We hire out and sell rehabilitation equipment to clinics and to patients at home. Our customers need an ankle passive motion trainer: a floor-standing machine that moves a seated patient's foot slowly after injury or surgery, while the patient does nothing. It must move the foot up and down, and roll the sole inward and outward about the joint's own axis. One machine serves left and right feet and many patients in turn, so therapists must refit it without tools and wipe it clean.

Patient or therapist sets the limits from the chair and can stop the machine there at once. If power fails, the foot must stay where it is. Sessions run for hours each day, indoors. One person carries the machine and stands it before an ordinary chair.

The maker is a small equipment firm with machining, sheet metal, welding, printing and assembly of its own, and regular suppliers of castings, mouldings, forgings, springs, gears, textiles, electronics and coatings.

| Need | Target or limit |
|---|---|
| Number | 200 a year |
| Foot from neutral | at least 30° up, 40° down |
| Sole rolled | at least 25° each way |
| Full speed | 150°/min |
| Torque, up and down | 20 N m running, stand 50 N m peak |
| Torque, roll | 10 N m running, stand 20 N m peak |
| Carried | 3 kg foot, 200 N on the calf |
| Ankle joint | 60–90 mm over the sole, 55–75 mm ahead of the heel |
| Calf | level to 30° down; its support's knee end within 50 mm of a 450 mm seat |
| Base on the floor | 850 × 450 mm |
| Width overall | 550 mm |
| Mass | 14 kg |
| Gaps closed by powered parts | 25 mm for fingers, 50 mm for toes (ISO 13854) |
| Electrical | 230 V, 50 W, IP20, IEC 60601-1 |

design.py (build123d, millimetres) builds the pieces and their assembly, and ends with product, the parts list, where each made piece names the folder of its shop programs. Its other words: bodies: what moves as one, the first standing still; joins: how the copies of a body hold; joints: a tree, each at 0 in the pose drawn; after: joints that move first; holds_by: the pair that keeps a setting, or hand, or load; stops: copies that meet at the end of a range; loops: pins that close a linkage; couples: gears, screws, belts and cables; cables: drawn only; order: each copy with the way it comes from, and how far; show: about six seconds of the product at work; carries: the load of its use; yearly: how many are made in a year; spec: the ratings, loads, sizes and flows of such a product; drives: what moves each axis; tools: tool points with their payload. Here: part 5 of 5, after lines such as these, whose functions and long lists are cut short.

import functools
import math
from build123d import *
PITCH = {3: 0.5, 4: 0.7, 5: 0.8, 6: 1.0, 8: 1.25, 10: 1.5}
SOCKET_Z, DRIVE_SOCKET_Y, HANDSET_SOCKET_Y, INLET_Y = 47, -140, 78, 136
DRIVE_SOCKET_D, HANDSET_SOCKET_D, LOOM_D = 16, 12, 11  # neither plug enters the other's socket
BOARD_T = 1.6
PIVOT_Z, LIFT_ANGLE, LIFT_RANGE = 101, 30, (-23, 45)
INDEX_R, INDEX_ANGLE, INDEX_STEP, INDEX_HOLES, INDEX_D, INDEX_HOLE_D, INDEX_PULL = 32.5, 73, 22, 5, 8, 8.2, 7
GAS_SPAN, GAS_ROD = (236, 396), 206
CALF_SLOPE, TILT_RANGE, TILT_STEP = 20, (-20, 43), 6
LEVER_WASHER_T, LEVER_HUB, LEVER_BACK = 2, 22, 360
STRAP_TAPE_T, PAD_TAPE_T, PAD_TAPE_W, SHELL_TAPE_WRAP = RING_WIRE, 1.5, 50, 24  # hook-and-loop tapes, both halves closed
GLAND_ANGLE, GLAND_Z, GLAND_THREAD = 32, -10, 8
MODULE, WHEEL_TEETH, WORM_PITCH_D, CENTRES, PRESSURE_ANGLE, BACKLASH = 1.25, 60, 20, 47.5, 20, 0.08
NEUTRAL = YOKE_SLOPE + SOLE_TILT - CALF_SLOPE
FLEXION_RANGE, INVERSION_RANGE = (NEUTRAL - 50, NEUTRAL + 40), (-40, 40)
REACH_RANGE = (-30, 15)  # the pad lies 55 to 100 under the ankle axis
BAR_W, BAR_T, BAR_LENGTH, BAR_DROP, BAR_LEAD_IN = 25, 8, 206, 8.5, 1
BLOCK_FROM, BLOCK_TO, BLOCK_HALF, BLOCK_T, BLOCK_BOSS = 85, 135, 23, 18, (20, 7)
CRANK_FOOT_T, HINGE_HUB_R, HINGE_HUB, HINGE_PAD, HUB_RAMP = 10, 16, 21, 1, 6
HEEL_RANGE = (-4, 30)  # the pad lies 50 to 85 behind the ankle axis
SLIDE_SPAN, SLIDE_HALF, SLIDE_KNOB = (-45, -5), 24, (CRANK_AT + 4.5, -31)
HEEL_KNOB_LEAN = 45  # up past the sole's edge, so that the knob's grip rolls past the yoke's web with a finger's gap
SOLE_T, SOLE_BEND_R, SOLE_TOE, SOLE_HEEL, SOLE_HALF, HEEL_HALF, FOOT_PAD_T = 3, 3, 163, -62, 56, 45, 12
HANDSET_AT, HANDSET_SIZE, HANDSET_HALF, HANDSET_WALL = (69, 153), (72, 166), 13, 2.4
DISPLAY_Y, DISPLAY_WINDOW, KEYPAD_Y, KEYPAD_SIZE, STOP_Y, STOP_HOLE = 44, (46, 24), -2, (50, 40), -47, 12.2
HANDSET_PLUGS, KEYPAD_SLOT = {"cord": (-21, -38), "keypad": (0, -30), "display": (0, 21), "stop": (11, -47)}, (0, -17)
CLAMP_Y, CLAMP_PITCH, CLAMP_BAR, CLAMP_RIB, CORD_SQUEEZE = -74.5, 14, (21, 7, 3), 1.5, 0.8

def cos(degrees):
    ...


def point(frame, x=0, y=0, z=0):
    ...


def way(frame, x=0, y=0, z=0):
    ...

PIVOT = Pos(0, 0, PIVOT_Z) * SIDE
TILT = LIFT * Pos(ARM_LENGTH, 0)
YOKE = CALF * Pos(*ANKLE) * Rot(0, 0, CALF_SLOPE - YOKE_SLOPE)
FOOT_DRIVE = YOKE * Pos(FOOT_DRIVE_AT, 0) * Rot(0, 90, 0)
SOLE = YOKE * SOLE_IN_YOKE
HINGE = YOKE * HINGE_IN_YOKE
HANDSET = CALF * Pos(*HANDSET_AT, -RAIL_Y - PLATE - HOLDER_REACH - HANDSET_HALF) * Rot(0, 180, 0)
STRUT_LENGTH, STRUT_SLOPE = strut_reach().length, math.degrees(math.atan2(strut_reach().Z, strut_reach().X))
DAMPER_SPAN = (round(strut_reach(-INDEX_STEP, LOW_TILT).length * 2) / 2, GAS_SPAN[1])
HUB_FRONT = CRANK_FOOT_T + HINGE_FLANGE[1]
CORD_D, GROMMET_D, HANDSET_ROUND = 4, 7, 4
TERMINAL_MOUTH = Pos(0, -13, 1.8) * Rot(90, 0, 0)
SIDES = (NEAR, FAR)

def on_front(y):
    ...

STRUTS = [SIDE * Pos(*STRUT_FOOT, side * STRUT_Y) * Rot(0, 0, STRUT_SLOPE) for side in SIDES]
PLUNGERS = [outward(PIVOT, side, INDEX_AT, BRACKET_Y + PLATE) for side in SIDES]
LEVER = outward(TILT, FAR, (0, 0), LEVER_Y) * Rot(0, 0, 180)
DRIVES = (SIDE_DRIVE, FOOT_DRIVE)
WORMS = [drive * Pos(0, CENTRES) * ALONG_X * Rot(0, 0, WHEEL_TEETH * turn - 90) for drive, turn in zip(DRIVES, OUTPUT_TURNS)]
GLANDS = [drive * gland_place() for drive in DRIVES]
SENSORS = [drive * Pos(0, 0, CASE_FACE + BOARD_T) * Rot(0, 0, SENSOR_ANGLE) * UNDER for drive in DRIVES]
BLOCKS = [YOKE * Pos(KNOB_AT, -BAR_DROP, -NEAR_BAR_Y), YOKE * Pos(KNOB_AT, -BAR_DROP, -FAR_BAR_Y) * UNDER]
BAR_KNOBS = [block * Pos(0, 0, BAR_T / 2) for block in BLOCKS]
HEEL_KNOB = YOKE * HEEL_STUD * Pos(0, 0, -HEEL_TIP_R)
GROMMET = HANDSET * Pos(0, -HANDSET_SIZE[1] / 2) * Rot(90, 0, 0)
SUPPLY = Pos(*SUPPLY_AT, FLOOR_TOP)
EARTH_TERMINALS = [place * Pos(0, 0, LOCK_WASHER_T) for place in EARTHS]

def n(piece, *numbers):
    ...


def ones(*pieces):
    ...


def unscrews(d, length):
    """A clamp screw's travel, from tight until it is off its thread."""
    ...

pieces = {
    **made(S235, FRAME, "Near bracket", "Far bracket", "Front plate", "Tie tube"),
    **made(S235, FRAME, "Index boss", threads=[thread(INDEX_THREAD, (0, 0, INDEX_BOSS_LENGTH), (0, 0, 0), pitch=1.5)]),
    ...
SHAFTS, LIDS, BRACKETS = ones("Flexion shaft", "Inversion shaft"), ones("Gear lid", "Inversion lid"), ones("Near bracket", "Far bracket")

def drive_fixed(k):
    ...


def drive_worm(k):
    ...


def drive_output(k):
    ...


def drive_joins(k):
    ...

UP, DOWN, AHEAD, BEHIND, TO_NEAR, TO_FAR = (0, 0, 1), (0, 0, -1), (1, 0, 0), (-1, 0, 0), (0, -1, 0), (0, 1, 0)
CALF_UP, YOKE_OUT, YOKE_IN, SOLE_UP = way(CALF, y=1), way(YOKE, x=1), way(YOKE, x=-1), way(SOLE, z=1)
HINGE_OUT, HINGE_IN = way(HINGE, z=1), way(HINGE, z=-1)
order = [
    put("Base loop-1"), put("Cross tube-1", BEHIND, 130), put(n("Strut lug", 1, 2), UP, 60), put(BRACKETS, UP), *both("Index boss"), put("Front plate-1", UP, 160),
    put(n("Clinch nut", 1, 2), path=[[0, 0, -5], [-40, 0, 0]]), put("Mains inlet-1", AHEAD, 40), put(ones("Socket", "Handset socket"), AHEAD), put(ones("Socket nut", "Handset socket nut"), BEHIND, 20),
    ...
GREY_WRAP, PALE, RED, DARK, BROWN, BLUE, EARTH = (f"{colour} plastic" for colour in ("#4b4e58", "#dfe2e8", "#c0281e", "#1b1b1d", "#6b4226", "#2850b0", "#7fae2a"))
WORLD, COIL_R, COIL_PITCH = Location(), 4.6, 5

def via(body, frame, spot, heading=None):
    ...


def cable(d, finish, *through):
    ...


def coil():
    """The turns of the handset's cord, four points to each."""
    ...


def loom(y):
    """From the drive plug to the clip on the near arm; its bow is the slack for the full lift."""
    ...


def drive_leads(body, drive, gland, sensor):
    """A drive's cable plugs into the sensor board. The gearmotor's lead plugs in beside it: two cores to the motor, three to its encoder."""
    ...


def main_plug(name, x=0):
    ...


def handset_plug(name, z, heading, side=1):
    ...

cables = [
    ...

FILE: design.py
    cable(2.4, EARTH, via("base", on_front(INLET_Y), (-12, -4, -28), (0, 0, -1)), via("base", WORLD, (6, 116, 26), DOWN), via("base", EARTH_TERMINALS[0] * TERMINAL_MOUTH, (0, 0, 0), (0, 0, -1))),
    cable(2.4, EARTH, via("base", on_front(INLET_Y), (-12, 0, -28), (0, 0, -1)), via("base", WORLD, (0, 128, 52), BEHIND), via("base", WORLD, (-8, 119, 52), TO_NEAR), via("base", EARTH_TERMINALS[1] * TERMINAL_MOUTH, (0, 0, 0), (0, 0, -1))),
    *[cable(2, colour, main_plug("supply", x), via("base", SUPPLY, (x - 18, -78, 44), TO_FAR), via("base", SUPPLY, (x - 14, -49, 18), DOWN)) for colour, x in ((RED, -2), (DARK, 2))],
    *[cable(4, GREY_WRAP, main_plug(name), via("base", WORLD, (10, DRIVE_SOCKET_Y + y, SOCKET_Z), AHEAD), via("base", on_front(DRIVE_SOCKET_Y), (y, 0, -14), (0, 0, 1))) for name, y in (("flexion", 2.5), ("inversion", -2.5))],
    cable(4, GREY_WRAP, main_plug("handset"), via("base", WORLD, (2, 25, 50), (0.2, 1, 0)), via("base", on_front(HANDSET_SOCKET_Y), (0, 0, -14), (0, 0, 1))),
    cable(LOOM_D, GREY_WRAP, *loom(0)),
    cable(5, PALE, *loom(2.6), via("lift arms", WORLD, (297, -128, 264)), *[via("calf frame", WORLD, spot) for spot in ((268, -160, 290), (232, -200, 350), (235, -235, 418))], via("calf frame", GLANDS[0], (0, 0, 11), (0, 0, -1)), via("calf frame", GLANDS[0], (0, 0, -7), (0, 0, -1))),
    cable(5, PALE, *loom(-2.6), via("lift arms", WORLD, (325, -128, 238)), *[via("calf frame", WORLD, spot) for spot in ((400, -150, 182), (468, -170, 100))], *[via("carriage", WORLD, spot) for spot in ((525, -186, 90), (574, -198, 140))],
          via("carriage", WORLD, (574, -207, 215), UP), via("carriage", FOOT_DRIVE, (-207, -8, GLAND_Z), (0, 1, 0)), via("carriage", GLANDS[1], (0, 0, 11), (0, 0, -1)), via("carriage", GLANDS[1], (0, 0, -7), (0, 0, -1))),
    *[lead for parts in zip(("calf frame", "carriage"), DRIVES, GLANDS, SENSORS) for lead in drive_leads(*parts)],
    # The cord's sheath is clamped inside the grommet; from there it runs in a slack bow to its plug.
    cable(CORD_D, PALE, handset_plug("cord", BOARD_T + 2.5, (0, -1, 0)), *[via("calf frame", HANDSET, (0, CLAMP_Y + y, z), (0, -1, 0)) for y, z in ((6, 0.7), (0, 0))],
          via("calf frame", GROMMET, (0, 0, 16), (0, 0, 1)), *coil(), via("base", WORLD, (135, 88, 40)), *[via("base", on_front(HANDSET_SOCKET_Y), (0, 0, z), (0, 0, -1)) for z in (37, 23)]),
    cable(2, GREY_WRAP, via("calf frame", HANDSET, (20, DISPLAY_Y + 12, HANDSET_HALF - HANDSET_WALL - 4), (0, -1, -0.5)), via("calf frame", HANDSET, (-14, DISPLAY_Y, 2)), handset_plug("display", BOARD_T + 2.5, (0, -1, 0))),
    cable(0.3, GREY_WRAP, via("calf frame", HANDSET, (*KEYPAD_SLOT, HANDSET_HALF - 0.5), DOWN), via("calf frame", HANDSET, (0, -8, 8.5), (0, 1, 0)), via("calf frame", HANDSET, (0, 6, 5.5), DOWN),
          via("calf frame", HANDSET, (0, -6, 2.5), (0, -1, 0)), handset_plug("keypad", BOARD_T + 1, (0, -1, 0))),
    *[cable(1, RED, via("calf frame", HANDSET, (side * 3, STOP_Y, -6), DOWN), via("calf frame", HANDSET, (side * 7, STOP_Y, -9.8), (side, 0, 0)), handset_plug("stop", 0, UP, side)) for side in SIDES],
]

product = {
    "name": "Two-axis ankle passive motion trainer",
    "yearly": 200,
    "pieces": pieces,
    "bodies": {
        "base": ones("Base loop"),
        "near index pin": n("Plunger pin", 1), "far index pin": n("Plunger pin", 2),
        "lift arms": ones("Near arm", "Far arm", "Tie tube", "Cross rod", "Lift peg", "Arm lock plate", "Cable clip", "Clip washer", "Clip screw") + n("Pivot bush", 1, 2) + n("Lock screw", 3, 4) + n("Lock dowel", 3, 4),
        "near strut": ones("Gas cylinder"), "near strut rod": ones("Gas rod"), "far strut": ones("Damper cylinder"), "far strut rod": ones("Damper rod"),
        "calf frame": ones("Tilt hub", "Tilt quadrant", "Tilt stud", "Hub lock plate", "Tilt pin", "Lever washer", "Lever springs", "Near side plate", "Far side plate", "Knee bow", "Ankle bow", "Spine", "Outrigger", "Calf shell", "Seam tape", "Calf pad",
                           "Idler pin", "Idler nut", "Handset front", "Handset back", "Handset board", "Display", "Keypad", "Stop button", "Button nut", "Cord grommet", "Cord clamp", "Handset hook", "Handset holder")
        + n("Hub lug", 1, 2) + n("Strut screw", 3, 4) + n("End cap", 3) + n("Cap screw", 3) + n("Clamp screw", 1, 2)
        + n("Small tube plug", 1, 2, 3) + n("Large tube plug", 1, 2) + n("Lock screw", 1, 2) + n("Lock dowel", 1, 2) + n("Calf strap", 1, 2) + n("Shell tape", 1, 2) + n("Calf pad tape", 1, 2)
        + n("Buckle", 1, 2, 3, 4) + n("Buckle screw", *range(1, 9)) + n("D-ring", 1, 2, 3, 4) + n("Drive screw", 1, 2) + n("Handset screw", 1, 2, 3, 4) + n("Hook screw", 1, 2) + n("Holder screw", 1, 2) + drive_fixed(1),
        "tilt lever": ones("Tilt lever"),
        "flexion worm": drive_worm(1),
        "yoke": ones("Near bar", "Far bar", "Idler bush") + n("Stop screw", 1, 2) + drive_output(1),
        "carriage": ones("Yoke web", "Heel bracket", "Nip guard") + n("Hinge bush", 1, 2) + n("Nip guard screw", 1, 2)
        + [copy for piece in ("Slide block", "Block cover", "Block liner", "Cover liner") for copy in n(piece, 1, 2)] + n("Slide screw", *range(1, 9)) + n("Block screw", 1, 2, 3, 4) + n("Drive screw", 3, 4) + drive_fixed(2),
        "near knob": n("Bar knob", 1), "far knob": n("Bar knob", 2),
        "inversion worm": drive_worm(2),
        "drive sector": ones("Drive sector") + drive_output(2),
        "crank": ones("Foot crank", "Foot sector", "Hinge cap") + n("Sector screw", 1, 2) + n("Cap screw", 4) + n("Stop screw", 3),
        "footplate": ones("Heel slide", "Heel cover", "Footplate", "Foot pad", "Toe strap", "Toe strap tape", "Ring tab", "Heel strap", "Heel strap tape", "Heel tab") + n("Slide screw", 9, 10, 11, 12)
        + n("Foot pad tape", 1, 2, 3) + n("Strap ring", 1, 2) + n("Footplate screw", 1, 2, 3, 4) + n("Strap washer", *range(1, 9)) + n("Strap rivet", *range(1, 9)),
        "heel knob": ones("Heel knob"),
    },
    "joins": [
        # The screws of the drives, pivots and shaft ends are set with thread locker, which is not listed
        # MIG and TIG welds
        *[[copy, "Cross tube-1", "weld"] for copy in ones("Base loop") + BRACKETS + n("Strut lug", 1, 2)],
        *[["Front plate-1", copy, "weld"] for copy in BRACKETS],
        *[[f"Index boss-{k}", bracket, "weld"] for k, bracket in enumerate(BRACKETS, 1)],
        *[[rod, arm, "weld"] for rod in ones("Tie tube", "Cross rod") for arm in ones("Near arm", "Far arm")],
        ["Lift peg-1", "Far arm-1", "weld"],
        *[[bow, plate, "weld"] for bow in ones("Knee bow", "Ankle bow") for plate in ones("Near side plate", "Far side plate", "Spine")],
        *[[copy, "Tilt hub-1", "weld"] for copy in ones("Ankle bow", "Tilt quadrant") + n("Hub lug", 1, 2)], ["Outrigger-1", "Near side plate-1", "weld"],
        ["Heel bracket-1", "Yoke web-1", "weld"],  # TIG butt weld in a jig, bevelled from both sides and dressed flush; welded as T4 and aged to T6, then the hub is faced and bored
        *[[bush, "Heel bracket-1", "press"] for bush in n("Hinge bush", 1, 2)],
        *[[nut, "Front plate-1", "press"] for nut in n("Clinch nut", 1, 2)],
        *[[copy, "Base pan-1", "press"] for copy in n("Clinch nut", 3, 4) + n("Standoff", 1, 2, 3, 4) + ones("Earth stud")],
        *[[nut, "Mains guard-1", "press"] for nut in n("Clinch nut", 5, 6, 7, 8)],
        *[[seal, "Base cover-1", "glue"] for seal in n("Slot seal", 1, 2)],
        ["Mains inlet-1", "Front plate-1", "snap"],
        ["Mains plug-1", "Mains inlet-1", "press"],  # pushed in by hand and held by its contacts
        ["Plug-1", "Socket-1", "press"], ["Handset plug-1", "Handset socket-1", "press"],  # pushed in by hand and held by their locking rings
        *[[f"Lock dowel-{k}", plate, "press"] for k, plate in enumerate(ones("Tilt quadrant", "Tilt quadrant", "Far arm", "Far arm"), 1)],
        *[[f"{liner}-{k}", f"{piece}-{k}", "glue"] for liner, piece in (("Block liner", "Slide block"), ("Cover liner", "Block cover")) for k in (1, 2)],
        ["Pivot bush-1", "Near arm-1", "press"], ["Pivot bush-2", "Far arm-1", "press"], ["Idler bush-1", "Far bar-1", "press"],
        *[[f"Small tube plug-{k}", tube, "press"] for k, tube in enumerate(ones("Knee bow", "Knee bow", "Spine"), 1)], *[[plug, "Ankle bow-1", "press"] for plug in n("Large tube plug", 1, 2)],
        *[[f"Buckle-{k}", f"Calf strap-{(k + 1) // 2}", "clamp"] for k in range(1, 5)],  # with its cam lifted the strap slides and sets the shell's height
        *[[f"Calf strap-{(k + 1) // 2}", f"D-ring-{k}", "tie"] for k in range(1, 5)], ["Ring tab-1", "Strap ring-1", "tie"], ["Heel tab-1", "Strap ring-2", "tie"],  # the webbing goes round each ring and is stitched to itself
        *[[f"{strap} tape-1", f"{strap}-1", "sew"] for strap in ("Toe strap", "Heel strap")],  # hooks on the tail, loops on the strap
        # One half of each tape sticks to either piece, so shell and pads peel off for cleaning and bare the screws under them.
        *[[f"Shell tape-{k}", copy, "glue"] for k in (1, 2) for copy in (f"Calf strap-{k}", "Calf shell-1")],
        *[[tape, copy, "glue"] for tape in n("Calf pad tape", 1, 2) for copy in ones("Calf shell", "Calf pad")],
        *[[tape, copy, "glue"] for tape in n("Foot pad tape", 1, 2, 3) for copy in ones("Footplate", "Foot pad")],
        ["Seam tape-1", "Calf shell-1", "glue"], ["Display-1", "Handset front-1", "glue"], ["Keypad-1", "Handset front-1", "glue"],
        ["Handset hook-1", "Handset holder-1", "rests"],  # the handset hangs in the notch and is taken off for use
        *drive_joins(1), *drive_joins(2),
    ],
    "joints": [
        *[{"name": f"{name} index", "type": "slide", "on": "base", "moves": f"{name} index pin", "at": point(place), "axis": way(place, z=1), "range": [0, INDEX_PULL], "holds_by": [f"Plunger body-{k}", f"Plunger pin-{k}"]}
          for k, (name, place) in enumerate(zip(("near", "far"), PLUNGERS), 1)],
        {"name": "lift", "type": "hinge", "on": "base", "moves": "lift arms", "at": point(PIVOT), "axis": TO_NEAR, "range": LIFT_RANGE, "after": {"near index": INDEX_PULL, "far index": INDEX_PULL, "tilt lock": LEVER_BACK, "tilt": 6 * TILT_STEP}, "holds_by": ["Plunger pin-1", "Near arm-1"]},
        *[joint for name, strut, spans in zip(("near", "far"), STRUTS, (GAS_SPAN, DAMPER_SPAN)) for joint in (
            {"name": f"{name} strut swing", "type": "hinge", "on": "base", "moves": f"{name} strut", "at": point(strut), "axis": TO_NEAR},
            {"name": f"{name} strut stroke", "type": "slide", "on": f"{name} strut", "moves": f"{name} strut rod", "at": point(strut), "axis": way(strut, x=1), "range": [span - STRUT_LENGTH for span in spans]})],
        # With the lever loose, the hub shifts 1.2 along its pins against the disc springs as the lock's teeth click over; the tilt is set in steps of 6 degrees with the lift pinned
        {"name": "tilt", "type": "hinge", "on": "lift arms", "moves": "calf frame", "at": point(TILT), "axis": TO_NEAR, "range": TILT_RANGE, "after": {"tilt lock": LEVER_BACK, "lift": 0}, "holds_by": ["Hub lock plate-1", "Arm lock plate-1"]},
        {"name": "tilt lock", "type": "screw", "on": "calf frame", "moves": "tilt lever", "at": point(LEVER), "axis": TO_FAR, "pitch": PITCH[10], "range": [0, LEVER_BACK]},
        {"name": "flexion", "type": "hinge", "on": "calf frame", "moves": "yoke", "at": point(YOKE), "axis": TO_NEAR, "range": FLEXION_RANGE},
        {"name": "flexion motor", "type": "hinge", "on": "calf frame", "moves": "flexion worm", "at": point(WORMS[0]), "axis": way(WORMS[0], z=1)},
        {"name": "sole distance", "type": "slide", "on": "yoke", "moves": "carriage", "at": point(BLOCKS[0]), "axis": YOKE_OUT, "range": REACH_RANGE, "after": {"near clamp": 180, "far clamp": 180}, "holds_by": ["Bar knob-1", "Near bar-1"]},
        *[{"name": f"{name} clamp", "type": "screw", "on": "carriage", "moves": f"{name} knob", "at": point(knob), "axis": way(knob, z=1), **unscrews(8, (BLOCK_T - BAR_T) / 2 + BLOCK_BOSS[1])} for name, knob in zip(("near", "far"), BAR_KNOBS)],
        # The second axis is the lower ankle joint's: from behind the heel up through the ankle. It rolls the sole inward and outward.
        {"name": "inversion", "type": "hinge", "on": "carriage", "moves": "crank", "at": point(HINGE, z=HUB_FRONT + HINGE_HUB / 2), "axis": HINGE_IN, "range": INVERSION_RANGE},
        {"name": "inversion output", "type": "hinge", "on": "carriage", "moves": "drive sector", "at": point(FOOT_DRIVE), "axis": YOKE_OUT},
        {"name": "inversion motor", "type": "hinge", "on": "carriage", "moves": "inversion worm", "at": point(WORMS[1]), "axis": way(WORMS[1], z=1)},
        {"name": "heel height", "type": "slide", "on": "crank", "moves": "footplate", "at": point(YOKE, *SLIDE_KNOB), "axis": way(YOKE, y=1), "range": HEEL_RANGE, "after": {"heel clamp": 180}, "holds_by": ["Heel knob-1", "Foot crank-1"]},
        {"name": "heel clamp", "type": "screw", "on": "footplate", "moves": "heel knob", "at": point(HEEL_KNOB), "axis": way(HEEL_KNOB, z=1), **unscrews(6, (SLIDE_HALF - BAR_W / 2) / cos(HEEL_KNOB_LEAN))},
    ],
    "stops": [
        *[{"joint": "lift", "at": end, "between": ["Lift peg-1", "Far bracket-1"]} for end in LIFT_RANGE],
        {"joint": "tilt lock", "at": LEVER_BACK, "between": ["Tilt lever-1", "End cap-3"]},
        *[{"joint": "tilt", "at": end, "between": ["Tilt quadrant-1", "Cross rod-1"]} for end in TILT_RANGE],
        {"joint": "sole distance", "at": REACH_RANGE[0], "between": ["Block cover-2", "Stop screw-1"]}, {"joint": "sole distance", "at": REACH_RANGE[1], "between": ["Yoke web-1", "Stop screw-2"]},
        *[{"joint": "heel height", "at": end, "between": ["Heel cover-1", "Stop screw-3"]} for end in HEEL_RANGE],
    ],
    "loops": [{"between": [f"{name} strut rod", "calf frame"], "at": point(strut, STRUT_LENGTH), "axis": TO_NEAR} for name, strut in zip(("near", "far"), STRUTS)],
    "couples": [{"follows": "flexion motor", "drive": "flexion", "ratio": WHEEL_TEETH, "between": ["Worm-1", "Worm wheel-1"]},
                {"follows": "inversion output", "drive": "inversion", "ratio": 1, "between": ["Drive sector-1", "Foot sector-1"]},
                {"follows": "inversion motor", "drive": "inversion output", "ratio": WHEEL_TEETH, "between": ["Worm-2", "Worm wheel-2"]}],
    # 3000 rpm through 120:1 and 60:1 is 150 degrees a minute; the sectors are 1:1. An ampere over the idle 0.06 gives 105 to 180 N m at the joint, as the friction goes,
    # so each bridge's limit is trimmed to the peak against a torque gauge. The controller reverses at the rated torque, and comparators, trimmed the same way, cut off at a quarter more.
    "drives": [{"joint": "flexion", "by": ["Gearmotor-1", "Gearmotor shaft-1"], "rated": 20, "peak": 50, "speed": 2.5, "brake": False},
               {"joint": "inversion", "by": ["Gearmotor-2", "Gearmotor shaft-2"], "rated": 10, "peak": 20, "speed": 2.5, "brake": False}],
    "tools": [{"on": "Footplate-1", "at": point(SOLE, 30, 0, SOLE_T + PAD_TAPE_T + FOOT_PAD_T), "payload_kg": 3}],
    "cables": cables,
    "order": order,
    "carries": [{"on": ["Calf pad-1"], "newtons": 200}],
    "show": [
        {"move": {"flexion": NEUTRAL + 35}, "seconds": 1}, {"move": {"flexion": NEUTRAL - 45}, "seconds": 1.4}, {"move": {"flexion": 0, "inversion": 30}, "seconds": 1}, {"move": {"inversion": -30}, "seconds": 1},
        {"move": {"inversion": 0, "near index": INDEX_PULL, "far index": INDEX_PULL, "tilt lock": LEVER_BACK}, "seconds": 0.6}, {"move": {"lift": INDEX_STEP, "tilt": -3 * TILT_STEP}, "seconds": 1},
        {"move": {"near index": 0, "far index": 0, "tilt lock": 0}, "seconds": 0.4}],
    "spec": {
        "grams": 11000,
        "volts": 230, "watts": 50, "ip": 20,
        "loads": [{"joint": "flexion", "newton_metres": 50}, {"joint": "inversion", "newton_metres": 20}],
    },
}
